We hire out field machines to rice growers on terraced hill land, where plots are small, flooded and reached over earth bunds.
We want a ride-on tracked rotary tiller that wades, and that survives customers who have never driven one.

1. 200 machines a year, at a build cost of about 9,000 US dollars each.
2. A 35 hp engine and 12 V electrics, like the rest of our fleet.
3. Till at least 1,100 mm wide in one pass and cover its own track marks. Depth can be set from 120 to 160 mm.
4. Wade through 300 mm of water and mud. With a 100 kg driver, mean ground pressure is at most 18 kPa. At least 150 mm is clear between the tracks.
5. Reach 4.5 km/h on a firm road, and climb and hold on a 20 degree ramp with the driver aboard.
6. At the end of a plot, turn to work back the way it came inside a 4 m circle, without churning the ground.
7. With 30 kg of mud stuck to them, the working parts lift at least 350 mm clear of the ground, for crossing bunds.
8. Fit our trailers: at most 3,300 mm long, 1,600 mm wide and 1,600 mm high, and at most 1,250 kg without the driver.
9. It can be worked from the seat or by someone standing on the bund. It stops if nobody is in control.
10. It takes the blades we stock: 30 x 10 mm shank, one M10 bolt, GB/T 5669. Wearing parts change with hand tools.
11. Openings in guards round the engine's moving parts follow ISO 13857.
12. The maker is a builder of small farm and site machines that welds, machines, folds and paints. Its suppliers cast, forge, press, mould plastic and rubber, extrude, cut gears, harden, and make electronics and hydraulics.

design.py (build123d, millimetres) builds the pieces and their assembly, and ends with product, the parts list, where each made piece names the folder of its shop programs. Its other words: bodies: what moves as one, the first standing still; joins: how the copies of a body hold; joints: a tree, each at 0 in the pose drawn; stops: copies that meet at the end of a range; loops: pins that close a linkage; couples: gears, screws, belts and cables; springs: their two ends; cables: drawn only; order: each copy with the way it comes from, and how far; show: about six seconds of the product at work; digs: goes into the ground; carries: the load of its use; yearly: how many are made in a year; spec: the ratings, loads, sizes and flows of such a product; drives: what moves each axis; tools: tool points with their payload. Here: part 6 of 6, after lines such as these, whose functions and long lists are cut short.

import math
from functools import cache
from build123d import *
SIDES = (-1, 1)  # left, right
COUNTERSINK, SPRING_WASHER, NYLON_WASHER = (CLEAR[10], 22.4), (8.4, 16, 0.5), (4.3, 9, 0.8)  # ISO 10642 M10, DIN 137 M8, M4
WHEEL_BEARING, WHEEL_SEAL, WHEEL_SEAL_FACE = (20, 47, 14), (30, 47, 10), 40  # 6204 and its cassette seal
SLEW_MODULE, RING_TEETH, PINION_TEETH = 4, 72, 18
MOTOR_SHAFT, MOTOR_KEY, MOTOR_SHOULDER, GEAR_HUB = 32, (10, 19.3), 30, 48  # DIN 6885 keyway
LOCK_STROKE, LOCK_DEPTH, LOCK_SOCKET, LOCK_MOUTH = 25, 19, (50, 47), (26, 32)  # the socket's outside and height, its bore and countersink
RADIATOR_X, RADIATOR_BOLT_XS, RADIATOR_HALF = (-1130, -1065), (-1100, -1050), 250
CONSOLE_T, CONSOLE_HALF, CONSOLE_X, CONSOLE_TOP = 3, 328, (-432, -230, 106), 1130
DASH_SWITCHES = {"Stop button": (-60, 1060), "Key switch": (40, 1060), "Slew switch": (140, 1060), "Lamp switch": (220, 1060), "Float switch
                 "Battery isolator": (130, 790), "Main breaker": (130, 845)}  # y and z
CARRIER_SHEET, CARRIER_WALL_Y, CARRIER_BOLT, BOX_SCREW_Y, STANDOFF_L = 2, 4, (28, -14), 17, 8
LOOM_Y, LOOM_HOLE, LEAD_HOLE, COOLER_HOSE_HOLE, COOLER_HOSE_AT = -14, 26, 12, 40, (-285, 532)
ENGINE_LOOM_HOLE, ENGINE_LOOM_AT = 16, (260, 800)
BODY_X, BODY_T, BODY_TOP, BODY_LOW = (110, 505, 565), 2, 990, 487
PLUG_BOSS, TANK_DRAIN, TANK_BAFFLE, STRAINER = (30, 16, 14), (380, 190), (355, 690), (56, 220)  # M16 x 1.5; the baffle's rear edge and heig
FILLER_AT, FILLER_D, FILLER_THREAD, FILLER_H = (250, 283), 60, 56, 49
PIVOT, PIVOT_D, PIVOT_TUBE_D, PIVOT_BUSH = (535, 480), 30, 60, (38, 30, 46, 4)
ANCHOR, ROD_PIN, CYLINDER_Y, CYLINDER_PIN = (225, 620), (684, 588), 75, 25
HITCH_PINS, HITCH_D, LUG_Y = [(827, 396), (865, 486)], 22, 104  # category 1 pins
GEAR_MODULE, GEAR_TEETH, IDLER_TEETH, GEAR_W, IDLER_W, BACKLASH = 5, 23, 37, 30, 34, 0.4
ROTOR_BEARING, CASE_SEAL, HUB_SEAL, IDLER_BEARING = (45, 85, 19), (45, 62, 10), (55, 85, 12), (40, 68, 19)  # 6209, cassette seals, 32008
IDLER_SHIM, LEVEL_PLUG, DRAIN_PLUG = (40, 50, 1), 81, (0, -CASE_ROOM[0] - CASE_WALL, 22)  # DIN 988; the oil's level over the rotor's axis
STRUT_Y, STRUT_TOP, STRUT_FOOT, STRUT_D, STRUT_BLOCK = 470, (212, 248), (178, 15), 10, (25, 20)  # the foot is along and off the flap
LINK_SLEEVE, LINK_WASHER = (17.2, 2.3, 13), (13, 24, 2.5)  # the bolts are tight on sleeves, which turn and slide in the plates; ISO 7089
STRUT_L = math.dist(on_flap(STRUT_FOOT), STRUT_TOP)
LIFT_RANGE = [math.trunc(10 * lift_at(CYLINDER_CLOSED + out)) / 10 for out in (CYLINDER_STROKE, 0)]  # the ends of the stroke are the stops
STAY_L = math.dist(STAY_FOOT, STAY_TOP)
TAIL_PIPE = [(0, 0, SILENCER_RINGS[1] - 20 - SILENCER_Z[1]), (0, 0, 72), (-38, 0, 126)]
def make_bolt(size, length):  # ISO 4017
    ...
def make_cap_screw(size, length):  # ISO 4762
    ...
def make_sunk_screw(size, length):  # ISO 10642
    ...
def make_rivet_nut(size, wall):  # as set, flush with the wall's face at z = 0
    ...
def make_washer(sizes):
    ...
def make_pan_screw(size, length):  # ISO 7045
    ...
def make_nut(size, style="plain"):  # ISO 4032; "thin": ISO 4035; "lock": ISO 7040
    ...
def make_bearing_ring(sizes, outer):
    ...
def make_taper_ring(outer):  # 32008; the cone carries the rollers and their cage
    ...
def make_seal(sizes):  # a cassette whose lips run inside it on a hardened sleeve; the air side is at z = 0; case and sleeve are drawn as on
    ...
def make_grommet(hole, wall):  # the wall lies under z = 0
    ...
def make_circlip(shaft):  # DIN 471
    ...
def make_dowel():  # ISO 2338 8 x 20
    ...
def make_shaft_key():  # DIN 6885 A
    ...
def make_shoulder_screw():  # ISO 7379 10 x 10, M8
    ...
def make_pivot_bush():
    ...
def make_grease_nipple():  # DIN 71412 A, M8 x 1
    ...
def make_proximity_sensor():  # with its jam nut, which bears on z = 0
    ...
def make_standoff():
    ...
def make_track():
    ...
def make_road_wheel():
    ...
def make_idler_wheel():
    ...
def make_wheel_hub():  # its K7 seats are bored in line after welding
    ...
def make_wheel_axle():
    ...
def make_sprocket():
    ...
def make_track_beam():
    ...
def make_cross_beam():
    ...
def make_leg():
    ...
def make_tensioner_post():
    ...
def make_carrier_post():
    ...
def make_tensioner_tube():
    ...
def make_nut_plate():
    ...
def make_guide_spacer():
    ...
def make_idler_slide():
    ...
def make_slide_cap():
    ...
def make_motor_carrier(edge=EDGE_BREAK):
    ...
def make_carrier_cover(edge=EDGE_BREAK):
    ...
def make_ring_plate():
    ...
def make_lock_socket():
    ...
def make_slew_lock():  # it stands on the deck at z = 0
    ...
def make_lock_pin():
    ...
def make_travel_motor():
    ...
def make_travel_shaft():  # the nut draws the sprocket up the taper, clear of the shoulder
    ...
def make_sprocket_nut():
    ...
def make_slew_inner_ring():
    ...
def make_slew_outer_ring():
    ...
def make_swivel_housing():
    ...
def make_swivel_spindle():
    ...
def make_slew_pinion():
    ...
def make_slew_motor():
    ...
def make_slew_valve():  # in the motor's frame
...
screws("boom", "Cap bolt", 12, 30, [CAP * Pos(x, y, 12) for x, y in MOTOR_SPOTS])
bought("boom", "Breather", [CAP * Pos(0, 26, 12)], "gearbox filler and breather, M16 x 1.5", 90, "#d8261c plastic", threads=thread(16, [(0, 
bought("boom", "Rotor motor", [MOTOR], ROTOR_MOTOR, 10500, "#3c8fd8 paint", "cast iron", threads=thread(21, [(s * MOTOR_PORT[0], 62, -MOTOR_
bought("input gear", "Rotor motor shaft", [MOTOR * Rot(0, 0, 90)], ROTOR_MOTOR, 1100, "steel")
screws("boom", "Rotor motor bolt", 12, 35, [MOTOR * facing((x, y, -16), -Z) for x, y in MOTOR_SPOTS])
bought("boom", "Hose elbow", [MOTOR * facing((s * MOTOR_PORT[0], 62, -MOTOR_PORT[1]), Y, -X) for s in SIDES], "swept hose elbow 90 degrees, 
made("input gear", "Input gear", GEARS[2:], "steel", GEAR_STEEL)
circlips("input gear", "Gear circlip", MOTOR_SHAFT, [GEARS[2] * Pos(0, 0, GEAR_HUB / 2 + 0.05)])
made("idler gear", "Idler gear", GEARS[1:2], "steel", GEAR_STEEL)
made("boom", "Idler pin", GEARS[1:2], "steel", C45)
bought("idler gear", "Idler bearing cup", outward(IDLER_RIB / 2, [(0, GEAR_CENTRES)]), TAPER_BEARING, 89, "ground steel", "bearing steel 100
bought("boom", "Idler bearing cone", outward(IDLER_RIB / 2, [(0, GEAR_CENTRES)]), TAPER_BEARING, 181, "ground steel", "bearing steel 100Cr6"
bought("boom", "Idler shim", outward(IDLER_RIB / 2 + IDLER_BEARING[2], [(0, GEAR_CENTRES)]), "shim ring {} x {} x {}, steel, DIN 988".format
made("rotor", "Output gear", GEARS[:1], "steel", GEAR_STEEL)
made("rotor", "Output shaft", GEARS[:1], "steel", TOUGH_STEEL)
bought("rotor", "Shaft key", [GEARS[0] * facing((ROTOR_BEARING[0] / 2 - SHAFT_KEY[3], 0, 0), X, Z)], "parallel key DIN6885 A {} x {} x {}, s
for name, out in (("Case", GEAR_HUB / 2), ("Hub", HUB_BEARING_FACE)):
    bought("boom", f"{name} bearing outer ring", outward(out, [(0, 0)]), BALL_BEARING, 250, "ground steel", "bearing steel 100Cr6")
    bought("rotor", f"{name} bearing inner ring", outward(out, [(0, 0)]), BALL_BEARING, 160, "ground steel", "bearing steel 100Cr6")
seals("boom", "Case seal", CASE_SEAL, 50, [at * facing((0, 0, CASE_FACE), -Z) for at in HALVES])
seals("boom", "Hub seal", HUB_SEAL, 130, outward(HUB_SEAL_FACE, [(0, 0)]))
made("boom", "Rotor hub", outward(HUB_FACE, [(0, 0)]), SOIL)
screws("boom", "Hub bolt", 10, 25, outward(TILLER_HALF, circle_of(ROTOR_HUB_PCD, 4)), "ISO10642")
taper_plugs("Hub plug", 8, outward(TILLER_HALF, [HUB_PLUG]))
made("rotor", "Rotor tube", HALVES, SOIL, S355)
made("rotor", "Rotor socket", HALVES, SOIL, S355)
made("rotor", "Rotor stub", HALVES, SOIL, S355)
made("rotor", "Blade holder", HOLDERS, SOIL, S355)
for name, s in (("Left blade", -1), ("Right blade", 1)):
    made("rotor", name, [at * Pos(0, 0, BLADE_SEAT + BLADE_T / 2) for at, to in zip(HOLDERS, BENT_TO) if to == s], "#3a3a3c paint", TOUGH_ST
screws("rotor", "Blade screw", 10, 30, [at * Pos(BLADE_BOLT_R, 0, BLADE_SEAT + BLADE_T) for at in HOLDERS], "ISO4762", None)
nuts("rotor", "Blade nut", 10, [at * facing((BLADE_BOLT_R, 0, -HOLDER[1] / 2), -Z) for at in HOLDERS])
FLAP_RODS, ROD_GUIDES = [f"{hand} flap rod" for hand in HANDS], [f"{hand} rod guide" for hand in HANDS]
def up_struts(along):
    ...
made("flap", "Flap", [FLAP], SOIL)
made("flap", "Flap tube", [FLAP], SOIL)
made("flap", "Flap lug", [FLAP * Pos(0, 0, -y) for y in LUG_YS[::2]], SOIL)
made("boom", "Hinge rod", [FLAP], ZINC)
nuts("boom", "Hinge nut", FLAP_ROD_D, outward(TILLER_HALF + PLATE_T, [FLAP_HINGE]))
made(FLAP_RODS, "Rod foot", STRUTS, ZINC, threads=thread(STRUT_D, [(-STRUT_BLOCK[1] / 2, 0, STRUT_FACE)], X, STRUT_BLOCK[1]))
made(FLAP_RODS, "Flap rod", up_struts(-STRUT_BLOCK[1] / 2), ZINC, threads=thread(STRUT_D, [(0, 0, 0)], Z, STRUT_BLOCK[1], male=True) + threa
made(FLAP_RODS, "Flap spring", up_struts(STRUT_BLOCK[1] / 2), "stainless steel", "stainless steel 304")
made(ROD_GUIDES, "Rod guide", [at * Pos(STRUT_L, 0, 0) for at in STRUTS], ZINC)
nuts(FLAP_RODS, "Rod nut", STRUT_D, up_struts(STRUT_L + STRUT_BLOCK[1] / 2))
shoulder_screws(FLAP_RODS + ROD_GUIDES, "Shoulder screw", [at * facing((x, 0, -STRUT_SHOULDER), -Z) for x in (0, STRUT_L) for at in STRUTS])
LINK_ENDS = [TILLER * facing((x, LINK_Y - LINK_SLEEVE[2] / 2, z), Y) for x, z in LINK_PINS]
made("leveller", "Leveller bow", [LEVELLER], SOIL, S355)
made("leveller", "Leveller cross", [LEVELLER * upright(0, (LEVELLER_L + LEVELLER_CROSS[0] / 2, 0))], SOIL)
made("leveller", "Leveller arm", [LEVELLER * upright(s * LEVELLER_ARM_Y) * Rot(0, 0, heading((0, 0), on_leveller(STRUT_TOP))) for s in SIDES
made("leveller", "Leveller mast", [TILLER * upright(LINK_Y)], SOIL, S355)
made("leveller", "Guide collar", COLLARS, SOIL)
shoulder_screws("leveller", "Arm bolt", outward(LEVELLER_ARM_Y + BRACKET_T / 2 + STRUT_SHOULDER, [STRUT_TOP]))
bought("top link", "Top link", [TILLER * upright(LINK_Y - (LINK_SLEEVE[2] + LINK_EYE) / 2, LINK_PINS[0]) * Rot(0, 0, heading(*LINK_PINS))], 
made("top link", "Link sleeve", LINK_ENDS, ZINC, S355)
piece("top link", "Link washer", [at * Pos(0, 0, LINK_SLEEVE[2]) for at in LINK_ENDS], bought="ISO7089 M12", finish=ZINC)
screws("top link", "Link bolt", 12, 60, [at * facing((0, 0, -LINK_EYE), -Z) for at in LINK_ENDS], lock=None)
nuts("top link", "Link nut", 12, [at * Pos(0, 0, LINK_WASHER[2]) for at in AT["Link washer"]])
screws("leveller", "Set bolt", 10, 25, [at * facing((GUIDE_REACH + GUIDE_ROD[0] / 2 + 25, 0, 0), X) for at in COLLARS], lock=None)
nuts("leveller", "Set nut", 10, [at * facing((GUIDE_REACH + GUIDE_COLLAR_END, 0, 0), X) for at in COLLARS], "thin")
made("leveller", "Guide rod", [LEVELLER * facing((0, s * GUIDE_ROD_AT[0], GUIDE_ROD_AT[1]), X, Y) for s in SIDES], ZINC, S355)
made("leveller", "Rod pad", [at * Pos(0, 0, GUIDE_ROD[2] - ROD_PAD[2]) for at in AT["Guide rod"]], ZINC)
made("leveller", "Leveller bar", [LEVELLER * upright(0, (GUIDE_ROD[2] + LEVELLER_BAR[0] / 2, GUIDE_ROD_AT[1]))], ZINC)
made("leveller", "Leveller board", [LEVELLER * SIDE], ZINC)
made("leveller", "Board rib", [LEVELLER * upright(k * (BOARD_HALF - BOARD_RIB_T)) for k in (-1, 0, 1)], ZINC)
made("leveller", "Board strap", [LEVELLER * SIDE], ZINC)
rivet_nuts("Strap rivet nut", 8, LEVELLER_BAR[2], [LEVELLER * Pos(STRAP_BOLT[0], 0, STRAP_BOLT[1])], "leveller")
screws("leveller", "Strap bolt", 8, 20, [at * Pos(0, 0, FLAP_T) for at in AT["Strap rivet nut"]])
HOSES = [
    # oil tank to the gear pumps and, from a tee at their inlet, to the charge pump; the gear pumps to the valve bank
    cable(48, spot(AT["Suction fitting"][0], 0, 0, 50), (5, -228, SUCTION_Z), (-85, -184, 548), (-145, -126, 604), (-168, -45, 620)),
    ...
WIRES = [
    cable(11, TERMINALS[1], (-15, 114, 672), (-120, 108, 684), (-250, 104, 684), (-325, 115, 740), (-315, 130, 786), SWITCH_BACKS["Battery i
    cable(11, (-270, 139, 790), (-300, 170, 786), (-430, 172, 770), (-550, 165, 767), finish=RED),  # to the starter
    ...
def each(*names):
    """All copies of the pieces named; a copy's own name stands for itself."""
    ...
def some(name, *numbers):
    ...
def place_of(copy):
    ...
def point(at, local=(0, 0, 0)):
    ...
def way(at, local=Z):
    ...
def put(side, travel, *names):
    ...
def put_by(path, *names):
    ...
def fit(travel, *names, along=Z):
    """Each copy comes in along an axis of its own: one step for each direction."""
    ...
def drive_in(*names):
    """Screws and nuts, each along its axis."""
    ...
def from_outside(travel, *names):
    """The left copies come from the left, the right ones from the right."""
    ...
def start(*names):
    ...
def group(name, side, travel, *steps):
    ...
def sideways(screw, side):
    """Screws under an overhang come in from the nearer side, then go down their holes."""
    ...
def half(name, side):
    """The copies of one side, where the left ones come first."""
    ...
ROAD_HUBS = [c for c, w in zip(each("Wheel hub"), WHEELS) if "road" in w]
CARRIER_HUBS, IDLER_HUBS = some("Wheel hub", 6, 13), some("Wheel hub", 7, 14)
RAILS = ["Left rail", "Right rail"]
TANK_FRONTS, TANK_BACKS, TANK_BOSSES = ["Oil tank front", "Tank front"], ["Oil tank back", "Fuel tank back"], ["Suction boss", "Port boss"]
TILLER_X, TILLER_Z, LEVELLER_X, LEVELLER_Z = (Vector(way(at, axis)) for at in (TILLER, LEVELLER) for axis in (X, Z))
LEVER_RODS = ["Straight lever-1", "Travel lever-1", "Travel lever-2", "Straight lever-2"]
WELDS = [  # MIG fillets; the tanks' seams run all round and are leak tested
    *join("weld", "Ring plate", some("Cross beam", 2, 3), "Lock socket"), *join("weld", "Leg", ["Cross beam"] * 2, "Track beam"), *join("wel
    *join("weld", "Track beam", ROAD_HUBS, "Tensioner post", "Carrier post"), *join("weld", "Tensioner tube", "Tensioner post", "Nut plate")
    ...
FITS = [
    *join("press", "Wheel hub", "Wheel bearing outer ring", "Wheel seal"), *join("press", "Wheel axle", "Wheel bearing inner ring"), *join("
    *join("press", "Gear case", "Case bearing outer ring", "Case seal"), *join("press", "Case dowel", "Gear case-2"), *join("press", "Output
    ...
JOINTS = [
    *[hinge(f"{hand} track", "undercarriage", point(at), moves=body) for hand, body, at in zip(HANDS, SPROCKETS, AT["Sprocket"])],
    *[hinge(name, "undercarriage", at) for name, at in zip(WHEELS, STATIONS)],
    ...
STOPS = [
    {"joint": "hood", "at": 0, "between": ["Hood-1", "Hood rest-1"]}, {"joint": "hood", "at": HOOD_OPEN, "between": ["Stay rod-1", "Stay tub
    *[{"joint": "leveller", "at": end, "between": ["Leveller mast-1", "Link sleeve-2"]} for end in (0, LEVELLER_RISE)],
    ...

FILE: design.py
LOOPS = [
    *[{"between": [rod, "boom"], "at": [ROD_PIN[0], s * CYLINDER_Y, ROD_PIN[1]], "axis": [0, 1, 0]} for rod, s in zip(RODS, SIDES)],
    *[{"between": [guide, "boom"], "at": point(at), "axis": [0, 1, 0]} for guide, at in zip(ROD_GUIDES, AT["Rod guide"])],
    {"between": ["leveller", "top link"], "type": "slot", "at": point(LINK_ENDS[1]), "axis": [0, 1, 0], "along": list(TILLER_X)},
    {"between": ["stay rod", "hood"], "at": point(AT["Stay rod"][0], (STAY_L, 0, 0)), "axis": [0, 1, 0]}]
WHEEL_COPIES = [BODIES[name][-3] for name in WHEELS]
COUPLES = [
    {"follows": "slew pinion", "drive": "slew", "ratio": -RING_TEETH / PINION_TEETH, "between": ["Slew pinion-1", "Slew inner ring-1"]},
    {"follows": "idler gear", "drive": "rotor", "ratio": -GEAR_TEETH / IDLER_TEETH, "between": ["Idler gear-1", "Output gear-1"]},
    {"follows": "input gear", "drive": "idler gear", "ratio": -IDLER_TEETH / GEAR_TEETH, "between": ["Input gear-1", "Idler gear-1"]},
    *[{"follows": name, "drive": f"{name.split()[0]} track", "between": [wheel, f"Sprocket-{1 + ('right' in name)}"], "belt": f"Track-{1 + ('right' in name)}"} for name, wheel in zip(WHEELS, WHEEL_COPIES)]]
DRIVES = [
    *[{"joint": f"{hand} track", "by": [f"Travel motor-{k}", f"Travel shaft-{k}"], "rated": 470, "peak": 750, "speed": 710, "brake": True} for k, hand in enumerate(HANDS, 1)],
    {"joint": "slew", "by": ["Slew motor-1", "Slew shaft-1"], "rated": 1400, "peak": 1500, "speed": 45, "brake": True},  # 6 l/min into 200 cc, geared 4 to 1
    {"joint": "slew lock", "by": ["Slew lock-1", "Lock pin-1"], "rated": 1000, "peak": 1000, "speed": 100},  # 20 bar on the piston's ring, less its spring
    {"joint": "lift", "by": ["Cylinder barrel-1", "Cylinder rod-1"], "rated": 1700, "peak": 2100, "speed": 20, "brake": True},  # both cylinders, on their shortest arm; the holding valves are the brake
    {"joint": "rotor", "by": ["Rotor motor-1", "Rotor motor shaft-1"], "rated": 430, "peak": 580, "speed": 1800},  # jammed, its pump takes 111 of the engine's 120 N m, and the travel pumps swash back
    {"joint": "engine", "by": ["Engine-1", "Crankshaft-1"], "rated": 107, "peak": 120, "speed": 13800}]

FLOWS = [  # the passages that the shop makes; the rest runs in hoses and bought units
    {"of": "oil", "bar": 0.1, "in": point(AT["Filler neck"][0], (0, 0, FILLER_H - 5)), "out": point(AT["Suction fitting"][0], (0, 0, 45)), "bore": 30},
    {"of": "diesel", "bar": 0.1, "in": point(AT["Filler neck"][1], (0, 0, FILLER_H - 5)), "out": point(AT["Fuel cock"][0], (-28, 0, 23)), "bore": 4},
    {"of": "exhaust gas", "bar": 0.1, "in": point(FLANGE, (0, 0, 4)), "out": point(AT["Tail pipe"][0], Vector(TAIL_PIPE[2]) * 0.9 + Vector(TAIL_PIPE[1]) * 0.1), "bore": 30}]


def running_gear():
    bearings = lambda t: [*each("Wheel bearing outer ring")[t::2], *each("Wheel bearing inner ring")[t::2]]
    return [
        *put(-Y, 30, *bearings(0)), *put(Y, 160, "Wheel axle"), *put(Y, 70, *bearings(1)), *fit(55, "Wheel seal", along=-Z), *fit(10, "Wheel nipple"),
        *[step for k, s in enumerate(SIDES, 1) for step in put_by([-Y * s * 150, -Z * 200], f"Travel motor-{k}", f"Travel shaft-{k}")], *drive_in("Travel motor bolt"), *fit(80, "Sprocket"), *fit(25, "Sprocket nut"),
        *fit(55, "Road wheel", "Idler wheel"), *fit(25, "Axle nut"),
        *[{"put": [track], "in_place": "wound"} for track in each("Track")],  # the endless tracks are levered over the wheels with the idlers pushed back
        *drive_in("Guide bolt", "Guide nut")]


def undercarriage():
    steps = [
        *start("Ring plate"), *put(Z, 20, "Lock socket"), *put(-Z, 30, *some("Cross beam", 2, 3)), *from_outside(40, *some("Leg", 2, 3, 6, 7)), *from_outside(40, "Track beam"),
        *put(Z, 40, *some("Leg", 1, 4, 5, 8)), *put(Z, 50, *some("Cross beam", 1, 4)), *put(X, 60, "Motor carrier"), *put(Z, 140, "Carrier cover"), *put(-Z, 40, *ROAD_HUBS),
        *put(Z, 30, "Tensioner post", "Carrier post"), *put(Z, 30, "Tensioner tube", *CARRIER_HUBS), *put(X, 20, "Nut plate")]
    for k, hub in enumerate(IDLER_HUBS, 1):
        steps += group(f"idler slide {k}", -X, 480, start(f"Idler slide-{k}"), put(X, 20, f"Slide cap-{k}"), put(-X, 30, hub), put(Y, 65, f"Guide spacer-{k}"))
    steps += running_gear()
    for k in (1, 2):
        steps += group(f"tension bolt {k}", X, 90, start(f"Tension bolt-{k}"), put(-X, 110, f"Tension nut-{k}"))
    return [*steps, *put(Z, 30, "Slew inner ring", "Slew outer ring"), *drive_in("Ring screw"), *put(-Z, 160, "Swivel housing", "Swivel spindle"), *drive_in("Swivel bolt")]


def upper_frame():
    return [
        *group("upper frame", Z, 100, start("Deck"), put(Z, 30, *RAILS), put(Z, 60, "Cross member", "Rear member"), put(Z, 60, "Engine bearer"), put(Z, 60, "Motor pad"), put(-X, 30, "Nose plate"),
               put(Z, 60, "Lift cheek"), from_outside(20, "Pivot boss", "Sensor tab"), put(Z, 60, "Stay post"),
               put(Z, 30, "Battery tray"), put(Z, 20, "Battery block"), from_outside(55, "Rail sleeve"), fit(20, "Frame rivet nut", "Mount rivet nut")), *drive_in("Deck bolt"),
        *group("slew drive", Z, 100, start("Slew motor", "Slew shaft"), put(-Z, 60, "Slew pinion"), put(-Z, 10, "Pinion circlip")), *sideways("Slew motor bolt", Y * 40),
        *put(-Y, 20, "Slew valve"), *drive_in("Slew valve bolt"), *put(Z, 60, "Slew lock", "Lock pin"), *drive_in("Lock bolt"), *fit(25, "Home sensor", "Boom sensor"),
        *group("boom", X, 120, start("Pivot tube"), from_outside(20, "Boom plate"), put(Z, 200, "Boom top"), put(-Z, 110, "Boom bottom"), fit(30, "Pivot bush"), fit(10, "Grease nipple")),
        *fit(285, "Pivot pin"), *fit(10, "Pivot circlip"), *drive_in("Keeper bolt", "Keeper nut"), *[step for k in (1, 2) for step in put(Z, 100, f"Cylinder barrel-{k}", f"Cylinder rod-{k}")],
        *put(Z, 80, "Eye collar", "Pin spacer"), *fit(260, "Anchor pin", "Rod pin"), *fit(10, "Anchor circlip", "Rod circlip"), *put(Z, 20, "Anchor cap"), *drive_in("Anchor cap bolt", "Eye collar screw")]


def power_unit():
    return [
        *put(Z, 25, "Engine mount"),
        *group("power unit", Z, 120, start("Engine", "Crankshaft"), put(X, 60, "Coupling"), drive_in("Coupling bolt"), put(X, 30, "Pump plate"), drive_in("Pump plate bolt"),
               put(X, 70, "Pump", "Pump shaft"), drive_in("Pump bolt"), from_outside(20, "Engine foot"), drive_in("Foot bolt")), *drive_in("Mount bolt"),
        {"group": "radiator", "steps": [*start("Radiator"), *put(-X, 20, "Oil cooler"), *drive_in("Cooler bolt")]}, *put_by([-X * 29, Z * 620], "@radiator"), *drive_in("Radiator bolt"),
        *put(-Y, RADIATOR_HALF, "Left fan guard"), *put(Y, RADIATOR_HALF, "Right fan guard"), *drive_in("Guard bolt"),
        *group("exhaust", Y, 40, start("Exhaust flange"), put(Y, 20, "Exhaust elbow"), put(Z, 130, "Silencer cap"), put(Z, 30, "Silencer ring-1"), put(Z, 130, "Silencer can"), put(Z, 140, "Silencer baffle"),
               group("tail pipe", Z, 110, start("Tail pipe"), put(-Z, 130, "Silencer cone"), put(-Z, 30, "Silencer ring-2")), put(Y, 90, "Silencer brace"), put(-Y, 20, "Brace foot")),
        *fit(5, "Exhaust washer"), *drive_in("Exhaust bolt"),
        *put(Z, 60, "Battery"), *put(Z, 20, "Battery clamp"), *drive_in("Battery bolt")]


def rear_body():
    steps = []
    for side, (front, back, boss) in enumerate(zip(TANK_FRONTS, TANK_BACKS, TANK_BOSSES)):
        own = lambda name: half(name, side) if len(AT[name]) % 2 == 0 else [c for c in each(name) if place_of(c).position.Y * SIDES[side] > 0]
        steps += group(f"tank {side + 1}", Z, 60, start(*own("Tank base")), put(Z, 20, front), *[put(Y, 200, "Tank baffle")] * (side == 0), put(Z, 500, back), put(Z, 20, *own("Tank lid")),
                       put(Z, 20, *own("Tank pad"), *own("Filler neck")), put(-X, 20, boss), *[put(X, 20, "Filter ring")] * (side == 0), fit(20, *own("Plug boss")),
                       fit(STRAINER[1] + 15, ("Suction fitting", "Fuel cock")[side]), fit(15, *own("Tank plug"), *own("Sight glass"), *own("Drain fitting")))
    return [
        *steps, *drive_in("Tank bolt"),
        *group("rear body", Z, 560, start("Rear body"), put(X, 50, "Lamp panel", "Edge strip"), put(X, 20, "Lamp"), drive_in("Lamp bolt"), put(Z, 8, "Lead grommet"),
               group("seat rail", Z, 20, start("Seat rail"), put(-Z, 20, "Rail post")), drive_in("Seat rail bolt")),
        *put(Z, 30, "Filler cap"), *put(X, 250, "Return filter", "Filter cap"), *drive_in("Return bolt")]


def console():
    return [
        *group("console", Z, 560, start("Bulkhead"), put(-Y, 20, "Left console side"), put(Y, 20, "Right console side"), put(-Z, 20, "Dash"), put(X, 360, "Arm wall"), put(Z, 130, "Arm cover"), put(-X, 20, "Hood rest"),
               put(Y, 20, "Floor ledge"), put(-Z, 10, "Hand rail pad"), fit(20, "Console rivet nut", "Knob rivet nut"), fit(8, "Hose grommet", "Engine grommet"),
               fit(20, "Lashing ring"), drive_in("Ring nut"), put(X, 30, "Safety valve"), drive_in("Safety valve bolt"),
               put(Z, 20, "Floor"), drive_in("Floor bolt"), put_by([-Z * 120, -Y * 160], "Valve bank"), drive_in("Bank bolt"), put(-Y, 120, "Manifold"), drive_in("Manifold bolt"),
               fit(50, *DASH_SWITCHES, "Throttle", "Warning lamp"), fit(42, "Panel nut"), put(X, 20, "Fuse box"), drive_in("Fuse box bolt"), put(-X, 20, "Fuel filter", "Water separator"), drive_in("Filter bolt"),
               put(Z, 90, "Lever valve", "Lever socket"), drive_in("Valve bolt"),
               *[group(f"lever {k}", Z, 22, start(rod), put(-Z, 30, f"Lever nut-{k}"), fit(50, f"Lever grip-{k}")) for k, rod in enumerate(LEVER_RODS, 1)],
               put(Z, 20, "Hand rail", "Mirror"), drive_in("Hand rail bolt", "Mirror nut"),
               group("board carrier", Z, 20, start("Board carrier"), put(Y, 10, "Standoff"), fit(10, "Carrier rivet nut"), put(Y, 30, "Receiver")), drive_in("Carrier bolt"), put(Z, 8, "Loom grommet"), put(-Y, 20, "Controller board"), drive_in("Board screw"),
               put(Z, 130, "Box gasket"), put(Z, 130, "Control box"), fit(5, "Box washer"), drive_in("Box screw")), *sideways("Console bolt", Y * 120),
        *put(Z, 200, "Seat frame", "Seat cushion", "Seat back", "Seat shell"), *drive_in("Seat bolt"), *put(X, 90, "Seat belt", "Belt buckle"), *drive_in("Belt bolt")]


def hood_and_intake():
    return [
        *group("cleaner post", -Y, 20, start("Cleaner post"), put(-Y, 120, "Post rib")), *drive_in("Post bolt", "Post nut"),
        *group("intake hose", -Y, 40, start("Intake hose"), put(Y, 30, "Hose clip-1"), put(-X, 30, "Hose clip-2")), *put(-X, 40, "Air cleaner"), *drive_in("Cleaner bolt"),
        *group("hood", Z, 640, start("Hood"), put(-X, 20, "Grille"), put(-X, 20, "Hood lug"), put(-Y, 20, "Stay pad"), put(-Y, 20, "Stay tube", "Stay rod"), fit(25, "Stay screw-2")),
        *put(-Y, 800, "Front bar"), *put_by([-Y * 25, X * 70, Y * 150], "Stay screw-1"), *fit(75, "Bar collar"), *drive_in("Bar collar screw"), *fit(20, "Hood knob")]


def half_rotor(side):
    own, out = (lambda name: half(name, side)), Y * SIDES[side]
    blades = [c for c in each("Left blade", "Right blade") if place_of(c).position.Y * SIDES[side] > 0]
    return group(f"half rotor {side + 1}", out, 75, start(*own("Rotor tube")), put(-out, 50, *own("Rotor socket")), put(out, 30, *own("Rotor stub")), fit(20, *own("Blade holder"), along=X),
                 fit(55, *blades, along=X), put(-Y, 38, *own("Blade screw")), put(Y, 20, *own("Blade nut")),
                 group(f"rotor hub {side + 1}", out, 45, start(*own("Rotor hub")), put(-out, 45, *own("Hub bearing outer ring"), *own("Hub bearing inner ring")), put(-out, 25, *own("Hub seal"))),
                 put(out, 20, SIDE_PLATES[side]), put(out, 27, *own("Hub bolt"), *own("Hub plug")))


def gear_case():
    """Each empty half lies on its faced boss while its bearing is pressed in. Sleeves through the open seal bores then bear on the inner rings, so no force goes through the balls."""
    both = lambda k, *names: [f"{name}-{k}" for name in names]
    bearing = lambda k: both(k, "Case bearing outer ring", "Case bearing inner ring")
    return [
        start("Gear case-2"), put(-Y, 12, "Case dowel"), put(-Y, 50, *bearing(2)),
        group("output shaft", -Y, 110, start("Output shaft"), fit(10, "Shaft key"), put(Y, 135, "Output gear")),
        group("idler gear", -Y, 60, start("Idler gear"), *[put(Y * s, 20, *both(k, "Idler bearing cup", "Idler bearing cone")) for k, s in enumerate(SIDES, 1)], put(-Y, 60, "Idler pin"), from_outside(15, "Idler shim")),
        put(-Y, 60, "Input gear"), group("left case half", -Y, 110, start("Gear case-1"), put(Y, 50, *bearing(1))),
        drive_in("Case bolt"), from_outside(70, "Case seal"), fit(10, "Level plug", "Drain plug"), half_rotor(0), half_rotor(1)]


def tiller():
    struts = [group(f"flap rod {k}", Y * s, 20, start(f"Rod foot-{k}"), *[fit(travel, f"{name}-{k}", along=along) for name, travel, along in (("Flap rod", 25, Z), ("Flap spring", 250, Z), ("Rod guide", 45, X), ("Rod nut", 25, Z))])
              for k, s in enumerate(SIDES, 1)]
    return [
        *group("tiller", TILLER_X, 150, start("Hitch bar"), from_outside(20, "Hitch lug"), from_outside(20, "Wing bar"), put(TILLER_X, 20, "Rotor shield"), put(TILLER_X, 20, "Tiller bar"),
               from_outside(20, "End plate"), put(TILLER_X, 10, "Bar doubler"), put(-TILLER_X, 50, "Share lug"),
               put(TILLER_Z, 60, "Front case bracket", "Rear case bracket", "Bar lug"), put(TILLER_X, 10, "Reflector"),
               group("rotor and gear case", -TILLER_Z, 300, *gear_case()), drive_in("Side bolt"),
               *[put_by([Vector(way(at)) * 41, TILLER_Z * 200], bolt) for bolt, at in zip(each("Bracket bolt"), AT["Bracket bolt"])],
               *[group(f"{hand} skid", Y * s, 20, start(f"{hand.title()} skid"), put(-TILLER_Z, 20, runner)) for hand, s, runner in zip(HANDS, SIDES, each("Skid runner"))], drive_in("Skid bolt"),
               group("share", -TILLER_X, 90, start("Share shank"), fit(20, "Share", along=-Z)), drive_in("Shank bolt", "Shank nut"),
               put(-Y, 85, "Rotor motor", "Rotor motor shaft"), sideways("Rotor motor bolt", TILLER_X * 40), put(Y, 30, "Gear circlip"), put(Y, 20, "Case cap"), drive_in("Cap bolt"), fit(15, "Breather", "Hose elbow"),
               group("flap", TILLER_X, 40, start("Flap tube"), fit(20, "Flap", along=X), fit(20, "Flap lug", along=Y)), put(-Y, 1320, "Hinge rod"), drive_in("Hinge nut"), *struts, fit(25, "Shoulder screw"),
               group("leveller", X, 60, start("Leveller bow"), put(LEVELLER_X, 20, "Leveller cross"), fit(20, "Leveller arm", "Guide collar", along=X), put(TILLER_Z, 20, "Leveller mast"),
                     group("levelling board", LEVELLER_X, 230, start("Leveller bar"), put(-LEVELLER_X, 20, "Rod pad"), put(-LEVELLER_X, 20, "Guide rod"), put(-LEVELLER_Z, 20, "Leveller board"),
                           put(LEVELLER_Z, 40, "Board rib", "Strap rivet nut")), put(LEVELLER_Z, 20, "Board strap"), drive_in("Strap bolt"),
                     *[group(f"set bolt {k}", way(at), 20, start(f"Set bolt-{k}"), fit(25, f"Set nut-{k}", along=-Z)) for k, at in enumerate(AT["Set bolt"], 1)]),
               fit(25, "Arm bolt"), put(Y, 20, "Link sleeve"), put(-Y, 10, "Top link"), drive_in("Link bolt"), fit(25, "Link washer"), drive_in("Link nut")),
        *fit(245, "Hitch pin"), *fit(10, "Hitch circlip")]

if __name__ == "__main__":
    assembly = Compound(children=[
        AT["Ring plate"][0] * make_ring_plate(),  # Ring plate-1
        *[at * make_lock_socket() for at in AT["Lock socket"]],  # Lock socket
        *[at * make_cross_beam() for at in AT["Cross beam"]],  # Cross beam
        *[at * make_leg() for at in AT["Leg"]],  # Leg
        *[at * make_track_beam() for at in AT["Track beam"]],  # Track beam
        AT["Motor carrier"][0] * make_motor_carrier(),  # Motor carrier-1
        AT["Carrier cover"][0] * make_carrier_cover(),  # Carrier cover-1
        *[at * make_tensioner_post() for at in AT["Tensioner post"]],  # Tensioner post
        *[at * make_tensioner_tube() for at in AT["Tensioner tube"]],  # Tensioner tube
        *[at * make_nut_plate() for at in AT["Nut plate"]],  # Nut plate
        *[at * make_carrier_post() for at in AT["Carrier post"]],  # Carrier post
        *[at * make_idler_slide() for at in AT["Idler slide"]],  # Idler slide
        *[at * make_slide_cap() for at in AT["Slide cap"]],  # Slide cap
        *[at * make_wheel_hub() for at in AT["Wheel hub"]],  # Wheel hub
        *[at * make_grease_nipple() for at in AT["Wheel nipple"]],  # Wheel nipple
        *[at * make_guide_spacer() for at in AT["Guide spacer"]],  # Guide spacer
        *[at * make_bolt(*SIZE["Guide bolt"]) for at in AT["Guide bolt"]],  # Guide bolt
        *[at * make_nut(*SIZE["Guide nut"]) for at in AT["Guide nut"]],  # Guide nut
        *[at * make_bolt(*SIZE["Tension bolt"]) for at in AT["Tension bolt"]],  # Tension bolt
        *[at * make_nut(*SIZE["Tension nut"]) for at in AT["Tension nut"]],  # Tension nut
        *[at * make_bearing_ring(WHEEL_BEARING, True) for at in AT["Wheel bearing outer ring"]],  # Wheel bearing outer ring
        *[at * make_bearing_ring(WHEEL_BEARING, False) for at in AT["Wheel bearing inner ring"]],  # Wheel bearing inner ring
        *[at * make_seal(WHEEL_SEAL) for at in AT["Wheel seal"]],  # Wheel seal
        *[at * make_wheel_axle() for at in AT["Wheel axle"]],  # Wheel axle
        *[at * make_road_wheel() for at in AT["Road wheel"]],  # Road wheel
        *[at * make_idler_wheel() for at in AT["Idler wheel"]],  # Idler wheel
        *[at * make_nut(*SIZE["Axle nut"]) for at in AT["Axle nut"]],  # Axle nut
        *[at * make_travel_motor() for at in AT["Travel motor"]],  # Travel motor
        *[at * make_travel_shaft() for at in AT["Travel shaft"]],  # Travel shaft
        *[at * make_bolt(*SIZE["Travel motor bolt"]) for at in AT["Travel motor bolt"]],  # Travel motor bolt
        *[at * make_sprocket() for at in AT["Sprocket"]],  # Sprocket
        *[at * make_sprocket_nut() for at in AT["Sprocket nut"]],  # Sprocket nut
        *[at * make_track() for at in AT["Track"]],  # Track
        AT["Slew inner ring"][0] * make_slew_inner_ring(),  # Slew inner ring-1
        AT["Slew outer ring"][0] * make_slew_outer_ring(),  # Slew outer ring-1
        *[at * make_cap_screw(*SIZE["Ring screw"]) for at in AT["Ring screw"]],  # Ring screw
        AT["Swivel housing"][0] * make_swivel_housing(),  # Swivel housing-1
        AT["Swivel spindle"][0] * make_swivel_spindle(),  # Swivel spindle-1
        *[at * make_bolt(*SIZE["Swivel bolt"]) for at in AT["Swivel bolt"]],  # Swivel bolt
        *[at * make_bolt(*SIZE["Deck bolt"]) for at in AT["Deck bolt"]],  # Deck bolt
        AT["Slew motor"][0] * make_slew_motor(),  # Slew motor-1
        AT["Slew shaft"][0] * make_motor_shaft(),  # Slew shaft-1
        AT["Slew pinion"][0] * make_slew_pinion(),  # Slew pinion-1
        AT["Pinion circlip"][0] * make_circlip(MOTOR_SHAFT),  # Pinion circlip-1
        *[at * make_bolt(*SIZE["Slew motor bolt"]) for at in AT["Slew motor bolt"]],  # Slew motor bolt
        AT["Slew valve"][0] * make_slew_valve(),  # Slew valve-1
        *[at * make_bolt(*SIZE["Slew valve bolt"]) for at in AT["Slew valve bolt"]],  # Slew valve bolt
        AT["Slew lock"][0] * make_slew_lock(),  # Slew lock-1
        AT["Lock pin"][0] * make_lock_pin(),  # Lock pin-1
        *[at * make_bolt(*SIZE["Lock bolt"]) for at in AT["Lock bolt"]],  # Lock bolt
        AT["Home sensor"][0] * make_proximity_sensor(),  # Home sensor-1
        AT["Deck"][0] * make_deck(),  # Deck-1
        AT["Left rail"][0] * make_left_rail(),  # Left rail-1
        AT["Right rail"][0] * make_right_rail(),  # Right rail-1
        *[at * make_rail_sleeve() for at in AT["Rail sleeve"]],  # Rail sleeve
        *[at * make_cross_member() for at in AT["Cross member"]],  # Cross member
        AT["Rear member"][0] * make_rear_member(),  # Rear member-1
        *[at * make_engine_bearer() for at in AT["Engine bearer"]],  # Engine bearer
        AT["Motor pad"][0] * make_motor_pad(),  # Motor pad-1
        *[at * make_nose_plate() for at in AT["Nose plate"]],  # Nose plate
        *[at * make_lift_cheek() for at in AT["Lift cheek"]],  # Lift cheek
        AT["Pivot boss"][0] * make_pivot_boss(),  # Pivot boss-1
        AT["Sensor tab"][0] * make_sensor_tab(),  # Sensor tab-1
        AT["Boom sensor"][0] * make_proximity_sensor(),  # Boom sensor-1
        AT["Battery tray"][0] * make_battery_tray(),  # Battery tray-1
        *[at * make_battery_block() for at in AT["Battery block"]],  # Battery block
        *[at * make_rivet_nut(*SIZE["Frame rivet nut"]) for at in AT["Frame rivet nut"]],  # Frame rivet nut
        AT["Front bar"][0] * make_front_bar(),  # Front bar-1
        *[at * make_collar() for at in AT["Bar collar"]],  # Bar collar
        *[at * make_set_screw(*SIZE["Bar collar screw"]) for at in AT["Bar collar screw"]],  # Bar collar screw
        AT["Engine"][0] * make_engine(),  # Engine-1
        AT["Crankshaft"][0] * make_crankshaft(),  # Crankshaft-1
        AT["Coupling"][0] * make_coupling(),  # Coupling-1
        *[at * make_bolt(*SIZE["Coupling bolt"]) for at in AT["Coupling bolt"]],  # Coupling bolt
        AT["Pump plate"][0] * make_pump_plate(),  # Pump plate-1
        *[at * make_bolt(*SIZE["Pump plate bolt"]) for at in AT["Pump plate bolt"]],  # Pump plate bolt
        AT["Pump"][0] * make_pump(),  # Pump-1
        AT["Pump shaft"][0] * make_pump_shaft(),  # Pump shaft-1
        *[at * make_bolt(*SIZE["Pump bolt"]) for at in AT["Pump bolt"]],  # Pump bolt
        *[at * make_engine_foot() for at in AT["Engine foot"]],  # Engine foot
        *[at * make_bolt(*SIZE["Foot bolt"]) for at in AT["Foot bolt"]],  # Foot bolt
        *[at * make_engine_mount() for at in AT["Engine mount"]],  # Engine mount
        *[at * make_rivet_nut(*SIZE["Mount rivet nut"]) for at in AT["Mount rivet nut"]],  # Mount rivet nut
        *[at * make_bolt(*SIZE["Mount bolt"]) for at in AT["Mount bolt"]],  # Mount bolt
        AT["Radiator"][0] * make_radiator(),  # Radiator-1
        *[at * make_bolt(*SIZE["Radiator bolt"]) for at in AT["Radiator bolt"]],  # Radiator bolt
        AT["Oil cooler"][0] * make_oil_cooler(),  # Oil cooler-1
        *[at * make_bolt(*SIZE["Cooler bolt"]) for at in AT["Cooler bolt"]],  # Cooler bolt
        AT["Left fan guard"][0] * make_left_fan_guard(),  # Left fan guard-1
        AT["Right fan guard"][0] * make_right_fan_guard(),  # Right fan guard-1
        *[at * make_bolt(*SIZE["Guard bolt"]) for at in AT["Guard bolt"]],  # Guard bolt
        AT["Cleaner post"][0] * make_cleaner_post(),  # Cleaner post-1
        AT["Post rib"][0] * make_post_rib(),  # Post rib-1
        *[at * make_bolt(*SIZE["Post bolt"]) for at in AT["Post bolt"]],  # Post bolt
        *[at * make_nut(*SIZE["Post nut"]) for at in AT["Post nut"]],  # Post nut
        AT["Air cleaner"][0] * make_air_cleaner(),  # Air cleaner-1
        *[at * make_bolt(*SIZE["Cleaner bolt"]) for at in AT["Cleaner bolt"]],  # Cleaner bolt
        AT["Intake hose"][0] * make_intake_hose(),  # Intake hose-1
        *[at * make_hose_clip() for at in AT["Hose clip"]],  # Hose clip
        AT["Fuel filter"][0] * make_fuel_filter(),  # Fuel filter-1
        AT["Water separator"][0] * make_water_separator(),  # Water separator-1
        *[at * make_bolt(*SIZE["Filter bolt"]) for at in AT["Filter bolt"]],  # Filter bolt
        AT["Exhaust flange"][0] * make_exhaust_flange(),  # Exhaust flange-1
        AT["Exhaust elbow"][0] * make_exhaust_elbow(),  # Exhaust elbow-1
        AT["Silencer can"][0] * make_silencer_can(),  # Silencer can-1

        AT["Silencer cap"][0] * make_silencer_cap(),  # Silencer cap-1
        *[at * make_silencer_ring() for at in AT["Silencer ring"]],  # Silencer ring
        AT["Silencer baffle"][0] * make_silencer_baffle(),  # Silencer baffle-1
        AT["Silencer cone"][0] * make_silencer_cone(),  # Silencer cone-1
        AT["Brace foot"][0] * make_brace_foot(),  # Brace foot-1
        *[at * make_silencer_brace() for at in AT["Silencer brace"]],  # Silencer brace
        AT["Tail pipe"][0] * make_tail_pipe(),  # Tail pipe-1
        *[at * make_washer(SPRING_WASHER) for at in AT["Exhaust washer"]],  # Exhaust washer
        *[at * make_bolt(*SIZE["Exhaust bolt"]) for at in AT["Exhaust bolt"]],  # Exhaust bolt
        AT["Hood"][0] * make_hood(),  # Hood-1
        AT["Grille"][0] * make_grille(),  # Grille-1
        *[at * make_hood_lug() for at in AT["Hood lug"]],  # Hood lug
        AT["Stay pad"][0] * make_stay_pad(),  # Stay pad-1
        AT["Stay post"][0] * make_stay_post(),  # Stay post-1
        AT["Stay tube"][0] * make_stay_tube(),  # Stay tube-1
        AT["Stay rod"][0] * make_stay_rod(),  # Stay rod-1
        *[at * make_shoulder_screw() for at in AT["Stay screw"]],  # Stay screw
        AT["Hood rest"][0] * make_hood_rest(),  # Hood rest-1
        AT["Knob rivet nut"][0] * make_rivet_nut(*SIZE["Knob rivet nut"]),  # Knob rivet nut-1
        AT["Hood knob"][0] * make_hood_knob(),  # Hood knob-1
        AT["Left console side"][0] * make_left_console_side(),  # Left console side-1
        AT["Right console side"][0] * make_right_console_side(),  # Right console side-1
        AT["Bulkhead"][0] * make_bulkhead(),  # Bulkhead-1
        AT["Dash"][0] * make_dash(),  # Dash-1
        AT["Arm wall"][0] * make_arm_wall(),  # Arm wall-1
        AT["Arm cover"][0] * make_arm_cover(),  # Arm cover-1
        AT["Floor ledge"][0] * make_floor_ledge(),  # Floor ledge-1
        AT["Floor"][0] * make_floor(),  # Floor-1
        *[at * make_bolt(*SIZE["Console bolt"]) for at in AT["Console bolt"]],  # Console bolt
        *[at * make_bolt(*SIZE["Floor bolt"]) for at in AT["Floor bolt"]],  # Floor bolt
        *[at * make_rivet_nut(*SIZE["Console rivet nut"]) for at in AT["Console rivet nut"]],  # Console rivet nut
        AT["Hose grommet"][0] * make_grommet(COOLER_HOSE_HOLE, CONSOLE_T),  # Hose grommet-1
        AT["Lever valve"][0] * make_lever_valve(),  # Lever valve-1
        *[at * make_lever_socket() for at in AT["Lever socket"]],  # Lever socket
        *[at * make_bolt(*SIZE["Valve bolt"]) for at in AT["Valve bolt"]],  # Valve bolt
        *[at * make_straight_lever() for at in AT["Straight lever"]],  # Straight lever
        *[at * make_travel_lever() for at in AT["Travel lever"]],  # Travel lever
        *[at * make_nut(*SIZE["Lever nut"]) for at in AT["Lever nut"]],  # Lever nut
        *[at * make_lever_grip() for at in AT["Lever grip"]],  # Lever grip
        AT["Hand rail"][0] * make_hand_rail(),  # Hand rail-1
        *[at * make_hand_rail_pad() for at in AT["Hand rail pad"]],  # Hand rail pad
        *[at * make_bolt(*SIZE["Hand rail bolt"]) for at in AT["Hand rail bolt"]],  # Hand rail bolt
        AT["Mirror"][0] * make_mirror(),  # Mirror-1
        AT["Mirror nut"][0] * make_nut(*SIZE["Mirror nut"]),  # Mirror nut-1
        AT["Valve bank"][0] * make_valve_bank(),  # Valve bank-1
        *[at * make_bolt(*SIZE["Bank bolt"]) for at in AT["Bank bolt"]],  # Bank bolt
        AT["Manifold"][0] * make_manifold(),  # Manifold-1
        *[at * make_bolt(*SIZE["Manifold bolt"]) for at in AT["Manifold bolt"]],  # Manifold bolt
        AT["Safety valve"][0] * make_safety_valve(),  # Safety valve-1
        *[at * make_bolt(*SIZE["Safety valve bolt"]) for at in AT["Safety valve bolt"]],  # Safety valve bolt
        AT["Engine grommet"][0] * make_grommet(ENGINE_LOOM_HOLE, CONSOLE_T),  # Engine grommet-1
        AT["Lashing ring"][0] * make_lashing_ring(),  # Lashing ring-1
        AT["Ring nut"][0] * make_nut(*SIZE["Ring nut"]),  # Ring nut-1
        AT["Stop button"][0] * make_stop_button(),  # Stop button-1
        AT["Key switch"][0] * make_key_switch(),  # Key switch-1
        AT["Slew switch"][0] * make_selector(),  # Slew switch-1
        AT["Lamp switch"][0] * make_selector(),  # Lamp switch-1
        AT["Float switch"][0] * make_selector(),  # Float switch-1
        AT["Battery isolator"][0] * make_battery_isolator(),  # Battery isolator-1
        AT["Main breaker"][0] * make_main_breaker(),  # Main breaker-1
        *[at * make_warning_lamp() for at in AT["Warning lamp"]],  # Warning lamp
        AT["Throttle"][0] * make_throttle(),  # Throttle-1
        *[at * make_panel_nut() for at in AT["Panel nut"]],  # Panel nut
        AT["Fuse box"][0] * make_fuse_box(),  # Fuse box-1
        *[at * make_bolt(*SIZE["Fuse box bolt"]) for at in AT["Fuse box bolt"]],  # Fuse box bolt
        AT["Board carrier"][0] * make_board_carrier(),  # Board carrier-1
        *[at * make_bolt(*SIZE["Carrier bolt"]) for at in AT["Carrier bolt"]],  # Carrier bolt
        *[at * make_standoff() for at in AT["Standoff"]],  # Standoff
        AT["Loom grommet"][0] * make_grommet(LOOM_HOLE, CONSOLE_T + CARRIER_SHEET),  # Loom grommet-1
        AT["Controller board"][0] * make_controller_board(),  # Controller board-1
        *[at * make_pan_screw(*SIZE["Board screw"]) for at in AT["Board screw"]],  # Board screw
        AT["Receiver"][0] * make_receiver(),  # Receiver-1
        AT["Box gasket"][0] * make_box_gasket(),  # Box gasket-1
        AT["Control box"][0] * make_control_box(),  # Control box-1
        *[at * make_washer(NYLON_WASHER) for at in AT["Box washer"]],  # Box washer
        *[at * make_rivet_nut(*SIZE["Carrier rivet nut"]) for at in AT["Carrier rivet nut"]],  # Carrier rivet nut
        *[at * make_pan_screw(*SIZE["Box screw"]) for at in AT["Box screw"]],  # Box screw
        AT["Battery"][0] * make_battery(),  # Battery-1
        AT["Battery clamp"][0] * make_battery_clamp(),  # Battery clamp-1
        *[at * make_bolt(*SIZE["Battery bolt"]) for at in AT["Battery bolt"]],  # Battery bolt
        *[at * make_tank_base() for at in AT["Tank base"]],  # Tank base
        AT["Oil tank front"][0] * make_oil_tank_front(),  # Oil tank front-1
        AT["Tank front"][0] * make_tank_front(),  # Tank front-1
        AT["Oil tank back"][0] * make_oil_tank_back(),  # Oil tank back-1
        AT["Fuel tank back"][0] * make_fuel_tank_back(),  # Fuel tank back-1
        *[at * make_tank_lid() for at in AT["Tank lid"]],  # Tank lid
        *[at * make_tank_pad() for at in AT["Tank pad"]],  # Tank pad
        *[at * make_filler_neck() for at in AT["Filler neck"]],  # Filler neck
        AT["Suction boss"][0] * make_suction_boss(),  # Suction boss-1
        AT["Port boss"][0] * make_port_boss(),  # Port boss-1
        AT["Suction fitting"][0] * make_suction_fitting(),  # Suction fitting-1
        AT["Fuel cock"][0] * make_fuel_cock(),  # Fuel cock-1
        AT["Filter ring"][0] * make_filter_ring(),  # Filter ring-1
        AT["Tank baffle"][0] * make_tank_baffle(),  # Tank baffle-1
        *[at * make_plug_boss() for at in AT["Plug boss"]],  # Plug boss
        *[at * make_tank_plug() for at in AT["Tank plug"]],  # Tank plug
        *[at * make_sight_glass() for at in AT["Sight glass"]],  # Sight glass
        AT["Drain fitting"][0] * make_drain_fitting(),  # Drain fitting-1
        *[at * make_bolt(*SIZE["Tank bolt"]) for at in AT["Tank bolt"]],  # Tank bolt
        *[at * make_filler_cap() for at in AT["Filler cap"]],  # Filler cap
        AT["Return filter"][0] * make_return_filter(),  # Return filter-1
        AT["Filter cap"][0] * make_filter_cap(),  # Filter cap-1
        *[at * make_bolt(*SIZE["Return bolt"]) for at in AT["Return bolt"]],  # Return bolt
        AT["Rear body"][0] * make_rear_body(),  # Rear body-1
        AT["Lead grommet"][0] * make_grommet(LEAD_HOLE, BODY_T),  # Lead grommet-1
        AT["Lamp panel"][0] * make_lamp_panel(),  # Lamp panel-1
        *[at * make_edge_strip() for at in AT["Edge strip"]],  # Edge strip
        *[at * make_lamp() for at in AT["Lamp"]],  # Lamp
        *[at * make_bolt(*SIZE["Lamp bolt"]) for at in AT["Lamp bolt"]],  # Lamp bolt
        AT["Seat rail"][0] * make_seat_rail(),  # Seat rail-1
        *[at * make_rail_post() for at in AT["Rail post"]],  # Rail post
        *[at * make_bolt(*SIZE["Seat rail bolt"]) for at in AT["Seat rail bolt"]],  # Seat rail bolt
        AT["Seat frame"][0] * make_seat_frame(),  # Seat frame-1
        AT["Seat cushion"][0] * make_seat_cushion(),  # Seat cushion-1
        AT["Seat back"][0] * make_seat_back(),  # Seat back-1
        AT["Seat shell"][0] * make_seat_shell(),  # Seat shell-1
        AT["Seat belt"][0] * make_seat_belt(),  # Seat belt-1
        AT["Belt buckle"][0] * make_belt_buckle(),  # Belt buckle-1
        *[at * make_bolt(*SIZE["Belt bolt"]) for at in AT["Belt bolt"]],  # Belt bolt
        *[at * make_bolt(*SIZE["Seat bolt"]) for at in AT["Seat bolt"]],  # Seat bolt
        AT["Pivot tube"][0] * make_pivot_tube(),  # Pivot tube-1
        *[at * make_boom_plate() for at in AT["Boom plate"]],  # Boom plate
        AT["Boom top"][0] * make_boom_top(),  # Boom top-1
        AT["Boom bottom"][0] * make_boom_bottom(),  # Boom bottom-1
        *[at * make_pivot_bush() for at in AT["Pivot bush"]],  # Pivot bush
        AT["Grease nipple"][0] * make_grease_nipple(),  # Grease nipple-1
        *[at * make_cylinder_barrel() for at in AT["Cylinder barrel"]],  # Cylinder barrel
        *[at * make_cylinder_rod() for at in AT["Cylinder rod"]],  # Cylinder rod
        *[at * make_collar() for at in AT["Eye collar"]],  # Eye collar
        *[at * make_set_screw(*SIZE["Eye collar screw"]) for at in AT["Eye collar screw"]],  # Eye collar screw
        *[at * make_pin_spacer() for at in AT["Pin spacer"]],  # Pin spacer
        AT["Pivot pin"][0] * make_pivot_pin(),  # Pivot pin-1
        AT["Pivot circlip"][0] * make_circlip(PIVOT_D),  # Pivot circlip-1
        AT["Anchor pin"][0] * make_anchor_pin(),  # Anchor pin-1
        AT["Anchor circlip"][0] * make_circlip(CYLINDER_PIN),  # Anchor circlip-1
        AT["Rod pin"][0] * make_rod_pin(),  # Rod pin-1
        AT["Rod circlip"][0] * make_circlip(CYLINDER_PIN),  # Rod circlip-1
        *[at * make_hitch_pin() for at in AT["Hitch pin"]],  # Hitch pin
        *[at * make_circlip(HITCH_D) for at in AT["Hitch circlip"]],  # Hitch circlip
        AT["Keeper bolt"][0] * make_bolt(*SIZE["Keeper bolt"]),  # Keeper bolt-1
        AT["Keeper nut"][0] * make_nut(*SIZE["Keeper nut"]),  # Keeper nut-1
        *[at * make_anchor_cap() for at in AT["Anchor cap"]],  # Anchor cap
        *[at * make_bolt(*SIZE["Anchor cap bolt"]) for at in AT["Anchor cap bolt"]],  # Anchor cap bolt
        AT["Tiller bar"][0] * make_tiller_bar(),  # Tiller bar-1
        AT["Hitch bar"][0] * make_hitch_bar(),  # Hitch bar-1
        *[at * make_wing_bar() for at in AT["Wing bar"]],  # Wing bar
        *[at * make_bar_doubler() for at in AT["Bar doubler"]],  # Bar doubler
        *[at * make_rotor_shield() for at in AT["Rotor shield"]],  # Rotor shield
        *[at * make_end_plate() for at in AT["End plate"]],  # End plate
        *[at * make_hitch_lug() for at in AT["Hitch lug"]],  # Hitch lug
        AT["Front case bracket"][0] * make_front_case_bracket(),  # Front case bracket-1
        AT["Rear case bracket"][0] * make_rear_case_bracket(),  # Rear case bracket-1
        *[at * make_bar_lug() for at in AT["Bar lug"]],  # Bar lug
        *[at * make_reflector() for at in AT["Reflector"]],  # Reflector
        AT["Left side plate"][0] * make_left_side_plate(),  # Left side plate-1
        AT["Right side plate"][0] * make_right_side_plate(),  # Right side plate-1
        *[at * make_bolt(*SIZE["Side bolt"]) for at in AT["Side bolt"]],  # Side bolt
        AT["Left skid"][0] * make_left_skid(),  # Left skid-1
        AT["Right skid"][0] * make_right_skid(),  # Right skid-1
        *[at * make_skid_runner() for at in AT["Skid runner"]],  # Skid runner
        *[at * make_bolt(*SIZE["Skid bolt"]) for at in AT["Skid bolt"]],  # Skid bolt
        *[at * make_share_lug() for at in AT["Share lug"]],  # Share lug
        AT["Share shank"][0] * make_share_shank(),  # Share shank-1
        AT["Share"][0] * make_share(),  # Share-1
        *[at * make_bolt(*SIZE["Shank bolt"]) for at in AT["Shank bolt"]],  # Shank bolt
        *[at * make_nut(*SIZE["Shank nut"]) for at in AT["Shank nut"]],  # Shank nut
        *[at * make_gear_case() for at in AT["Gear case"]],  # Gear case
        *[at * make_taper_plug(*SIZE["Level plug"]) for at in AT["Level plug"]],  # Level plug
        *[at * make_taper_plug(*SIZE["Drain plug"]) for at in AT["Drain plug"]],  # Drain plug
        *[at * make_dowel() for at in AT["Case dowel"]],  # Case dowel
        *[at * make_bolt(*SIZE["Case bolt"]) for at in AT["Case bolt"]],  # Case bolt
        *[at * make_bolt(*SIZE["Bracket bolt"]) for at in AT["Bracket bolt"]],  # Bracket bolt
        AT["Case cap"][0] * make_case_cap(),  # Case cap-1
        *[at * make_bolt(*SIZE["Cap bolt"]) for at in AT["Cap bolt"]],  # Cap bolt
        AT["Breather"][0] * make_breather(),  # Breather-1
        AT["Rotor motor"][0] * make_rotor_motor(),  # Rotor motor-1
        AT["Rotor motor shaft"][0] * make_motor_shaft(),  # Rotor motor shaft-1
        *[at * make_bolt(*SIZE["Rotor motor bolt"]) for at in AT["Rotor motor bolt"]],  # Rotor motor bolt
        *[at * make_hose_elbow() for at in AT["Hose elbow"]],  # Hose elbow
        AT["Input gear"][0] * make_input_gear(),  # Input gear-1
        AT["Gear circlip"][0] * make_circlip(MOTOR_SHAFT),  # Gear circlip-1
        AT["Idler gear"][0] * make_idler_gear(),  # Idler gear-1
        AT["Idler pin"][0] * make_idler_pin(),  # Idler pin-1
        *[at * make_taper_ring(True) for at in AT["Idler bearing cup"]],  # Idler bearing cup
        *[at * make_taper_ring(False) for at in AT["Idler bearing cone"]],  # Idler bearing cone
        *[at * make_washer(IDLER_SHIM) for at in AT["Idler shim"]],  # Idler shim
        AT["Output gear"][0] * make_output_gear(),  # Output gear-1
        AT["Output shaft"][0] * make_output_shaft(),  # Output shaft-1
        AT["Shaft key"][0] * make_shaft_key(),  # Shaft key-1
        *[at * make_bearing_ring(ROTOR_BEARING, True) for at in AT["Case bearing outer ring"]],  # Case bearing outer ring
        *[at * make_bearing_ring(ROTOR_BEARING, False) for at in AT["Case bearing inner ring"]],  # Case bearing inner ring
        *[at * make_bearing_ring(ROTOR_BEARING, True) for at in AT["Hub bearing outer ring"]],  # Hub bearing outer ring
        *[at * make_bearing_ring(ROTOR_BEARING, False) for at in AT["Hub bearing inner ring"]],  # Hub bearing inner ring
        *[at * make_seal(CASE_SEAL) for at in AT["Case seal"]],  # Case seal
        *[at * make_seal(HUB_SEAL) for at in AT["Hub seal"]],  # Hub seal
        *[at * make_rotor_hub() for at in AT["Rotor hub"]],  # Rotor hub
        *[at * make_sunk_screw(*SIZE["Hub bolt"]) for at in AT["Hub bolt"]],  # Hub bolt
        *[at * make_taper_plug(*SIZE["Hub plug"]) for at in AT["Hub plug"]],  # Hub plug
        *[at * make_rotor_tube() for at in AT["Rotor tube"]],  # Rotor tube
        *[at * make_rotor_socket() for at in AT["Rotor socket"]],  # Rotor socket
        *[at * make_rotor_stub() for at in AT["Rotor stub"]],  # Rotor stub
        *[at * make_blade_holder() for at in AT["Blade holder"]],  # Blade holder
        *[at * make_left_blade() for at in AT["Left blade"]],  # Left blade
        *[at * make_right_blade() for at in AT["Right blade"]],  # Right blade
        *[at * make_cap_screw(*SIZE["Blade screw"]) for at in AT["Blade screw"]],  # Blade screw
        *[at * make_nut(*SIZE["Blade nut"]) for at in AT["Blade nut"]],  # Blade nut
        AT["Flap"][0] * make_flap(),  # Flap-1
        AT["Flap tube"][0] * make_flap_tube(),  # Flap tube-1
        *[at * make_flap_lug() for at in AT["Flap lug"]],  # Flap lug
        AT["Hinge rod"][0] * make_hinge_rod(),  # Hinge rod-1
        *[at * make_nut(*SIZE["Hinge nut"]) for at in AT["Hinge nut"]],  # Hinge nut
        *[at * make_rod_foot() for at in AT["Rod foot"]],  # Rod foot
        *[at * make_flap_rod() for at in AT["Flap rod"]],  # Flap rod
        *[at * make_flap_spring() for at in AT["Flap spring"]],  # Flap spring
        *[at * make_rod_guide() for at in AT["Rod guide"]],  # Rod guide
        *[at * make_nut(*SIZE["Rod nut"]) for at in AT["Rod nut"]],  # Rod nut
        *[at * make_shoulder_screw() for at in AT["Shoulder screw"]],  # Shoulder screw
        AT["Leveller bow"][0] * make_leveller_bow(),  # Leveller bow-1
        AT["Leveller cross"][0] * make_leveller_cross(),  # Leveller cross-1
        *[at * make_leveller_arm() for at in AT["Leveller arm"]],  # Leveller arm
        AT["Leveller mast"][0] * make_leveller_mast(),  # Leveller mast-1
        *[at * make_guide_collar() for at in AT["Guide collar"]],  # Guide collar
        *[at * make_shoulder_screw() for at in AT["Arm bolt"]],  # Arm bolt
        AT["Top link"][0] * make_top_link(),  # Top link-1
        *[at * make_link_sleeve() for at in AT["Link sleeve"]],  # Link sleeve
        *[at * make_washer(LINK_WASHER) for at in AT["Link washer"]],  # Link washer
        *[at * make_bolt(*SIZE["Link bolt"]) for at in AT["Link bolt"]],  # Link bolt
        *[at * make_nut(*SIZE["Link nut"]) for at in AT["Link nut"]],  # Link nut
        *[at * make_bolt(*SIZE["Set bolt"]) for at in AT["Set bolt"]],  # Set bolt
        *[at * make_nut(*SIZE["Set nut"]) for at in AT["Set nut"]],  # Set nut
        *[at * make_guide_rod() for at in AT["Guide rod"]],  # Guide rod
        *[at * make_rod_pad() for at in AT["Rod pad"]],  # Rod pad
        AT["Leveller bar"][0] * make_leveller_bar(),  # Leveller bar-1
        AT["Leveller board"][0] * make_leveller_board(),  # Leveller board-1
        *[at * make_board_rib() for at in AT["Board rib"]],  # Board rib
        AT["Board strap"][0] * make_board_strap(),  # Board strap-1
        AT["Strap rivet nut"][0] * make_rivet_nut(*SIZE["Strap rivet nut"]),  # Strap rivet nut-1
        AT["Strap bolt"][0] * make_bolt(*SIZE["Strap bolt"]),  # Strap bolt-1
    ])

product = {
    "name": "Amphibious tracked rotary tiller",
    "yearly": 200,
    "pieces": PIECES,
    "bodies": BODIES,
    "joins": WELDS + FITS,
    "joints": JOINTS,
    "stops": STOPS,
    "loops": LOOPS,
    "couples": COUPLES,
    "drives": DRIVES,
    "springs": [{"copy": spring, "from": [rod, point(foot)], "to": [guide, point(top)]}
                for spring, rod, guide, foot, top in zip(each("Flap spring"), FLAP_RODS, ROD_GUIDES, AT["Flap spring"], up_struts(STRUT_L - STRUT_BLOCK[1] / 2))],
    # Oil. The 30 cc pump sends 65 l/min to the rotor and the 8 cc pump 17 l/min to lift and slew, both back through the cooler and the filter; the slew valve lets 6 of them into its motor, and its
    # crossover reliefs cushion the stop. Each 14 cc pump sends up to 30 l/min round a closed loop to its track, and swashes back as the engine slows: the tracks get the power that the rotor leaves.
    # The float valve joins both ends of the lift cylinders to the return, and the tiller rides on its skids. The charge pump's 20 bar reach the levers and the travel brakes only through the
    # safety valve's first coil, and the slew lock through its second.
    # Electrics, 12 V. The 60 Ah battery (540 A cranking) feeds the isolator, and behind it the starter (25 mm2) and, through the 60 A main breaker, the fuse box (10 mm2); the earths meet on the pump plate.
    # Fuses: 50 A alternator (40 A); 40 A glow plugs, 30 A starter solenoid and 10 A run solenoid, each by its relay; 5 A lamps (3 A), by their switch; 15 A controller, coils and warning lamps,
    # by the key and the stop button, which so drops every valve and the run relay.
    # The controller makes 5 V, 0.1 A for its processor and the receiver. It sinks the run and starter relays and twelve 1.5 A coils, six at most at once: left and right travel on the pumps,
    # lift and slew on the valve bank, each both ways; rotor; float; and the safety valve's two. It reads the stop button, the seat, slew and float switches, the levers' neutral switches
    # (the rotor lever's on a line of its own), the engine's oil and coolant senders, the boom and home sensors and the lock pin's switch.
    # Nothing moves, and the brakes stay on, unless the seat is taken or the remote is armed and every lever has been in neutral since; so the rotor never starts again by itself. The brakes also
    # close after 2 s in neutral. The starter turns only in neutral. The remote's stop, a lost link or a sender drops the run relay. The lock pin is drawn, and the body slews, only with the boom raised
    # and the rotor off; it stops where the home sensor sees a socket, lets the pin down on it, and inches until the pin drops in. The rotor runs only with the pin in and the boom lowered:
    # otherwise its coil stays off, and its lever out of neutral drops the safety valve.
    # With the engine stopped the spools centre, the holding valves shut, and the brakes and the pin spring in. Most hose ends, tees, clips and crimped terminals are left out
    "cables": HOSES + WIRES,
    "tools": [{"on": "Gear case-1", "at": point(TILLER), "payload_kg": 30}],  # the mud that a raised tiller carries
    "carries": [{"on": ["Seat cushion-1"], "newtons": 1000}, {"on": ["Floor-1"], "newtons": 1000}],
    "digs": each("Left blade", "Right blade", "Left skid", "Right skid", "Skid runner", *SIDE_PLATES, "Gear case", "Share", "Share shank", "Flap", "Leveller board", "Leveller bar", "Board rib"),
    "order": [*undercarriage(), *upper_frame(), *power_unit(), *rear_body(), *console(), *hood_and_intake(), *tiller()],
    "show": [
        {"move": {"engine": 720, "rotor": 720, "left track": 360, "right track": 360, "flap": 30, "leveller": 12, "left travel lever": 12, "right travel lever": 12, "rotor lever": 12}, "seconds": 2, "steady": True},
        {"move": {"lift": LIFT_RANGE[1], "leveller": 0, "flap": 0, "left travel lever": 0, "right travel lever": 0, "rotor lever": 0, "lift lever": -12}, "seconds": 1.1},
        {"move": {"slew lock": LOCK_STROKE, "lift lever": 0}, "seconds": 0.3},
        {"move": {"slew": 180}, "seconds": 2},
        {"move": {"slew lock": 0}, "seconds": 0.3},
        {"move": {"lift": 0, "rotor": 1440, "left track": 0, "right track": 0, "rotor lever": 12, "left travel lever": -12, "right travel lever": -12}, "seconds": 1.4}],
    "spec": {"grams": 1100000, "volts": 12, "flows": FLOWS}}
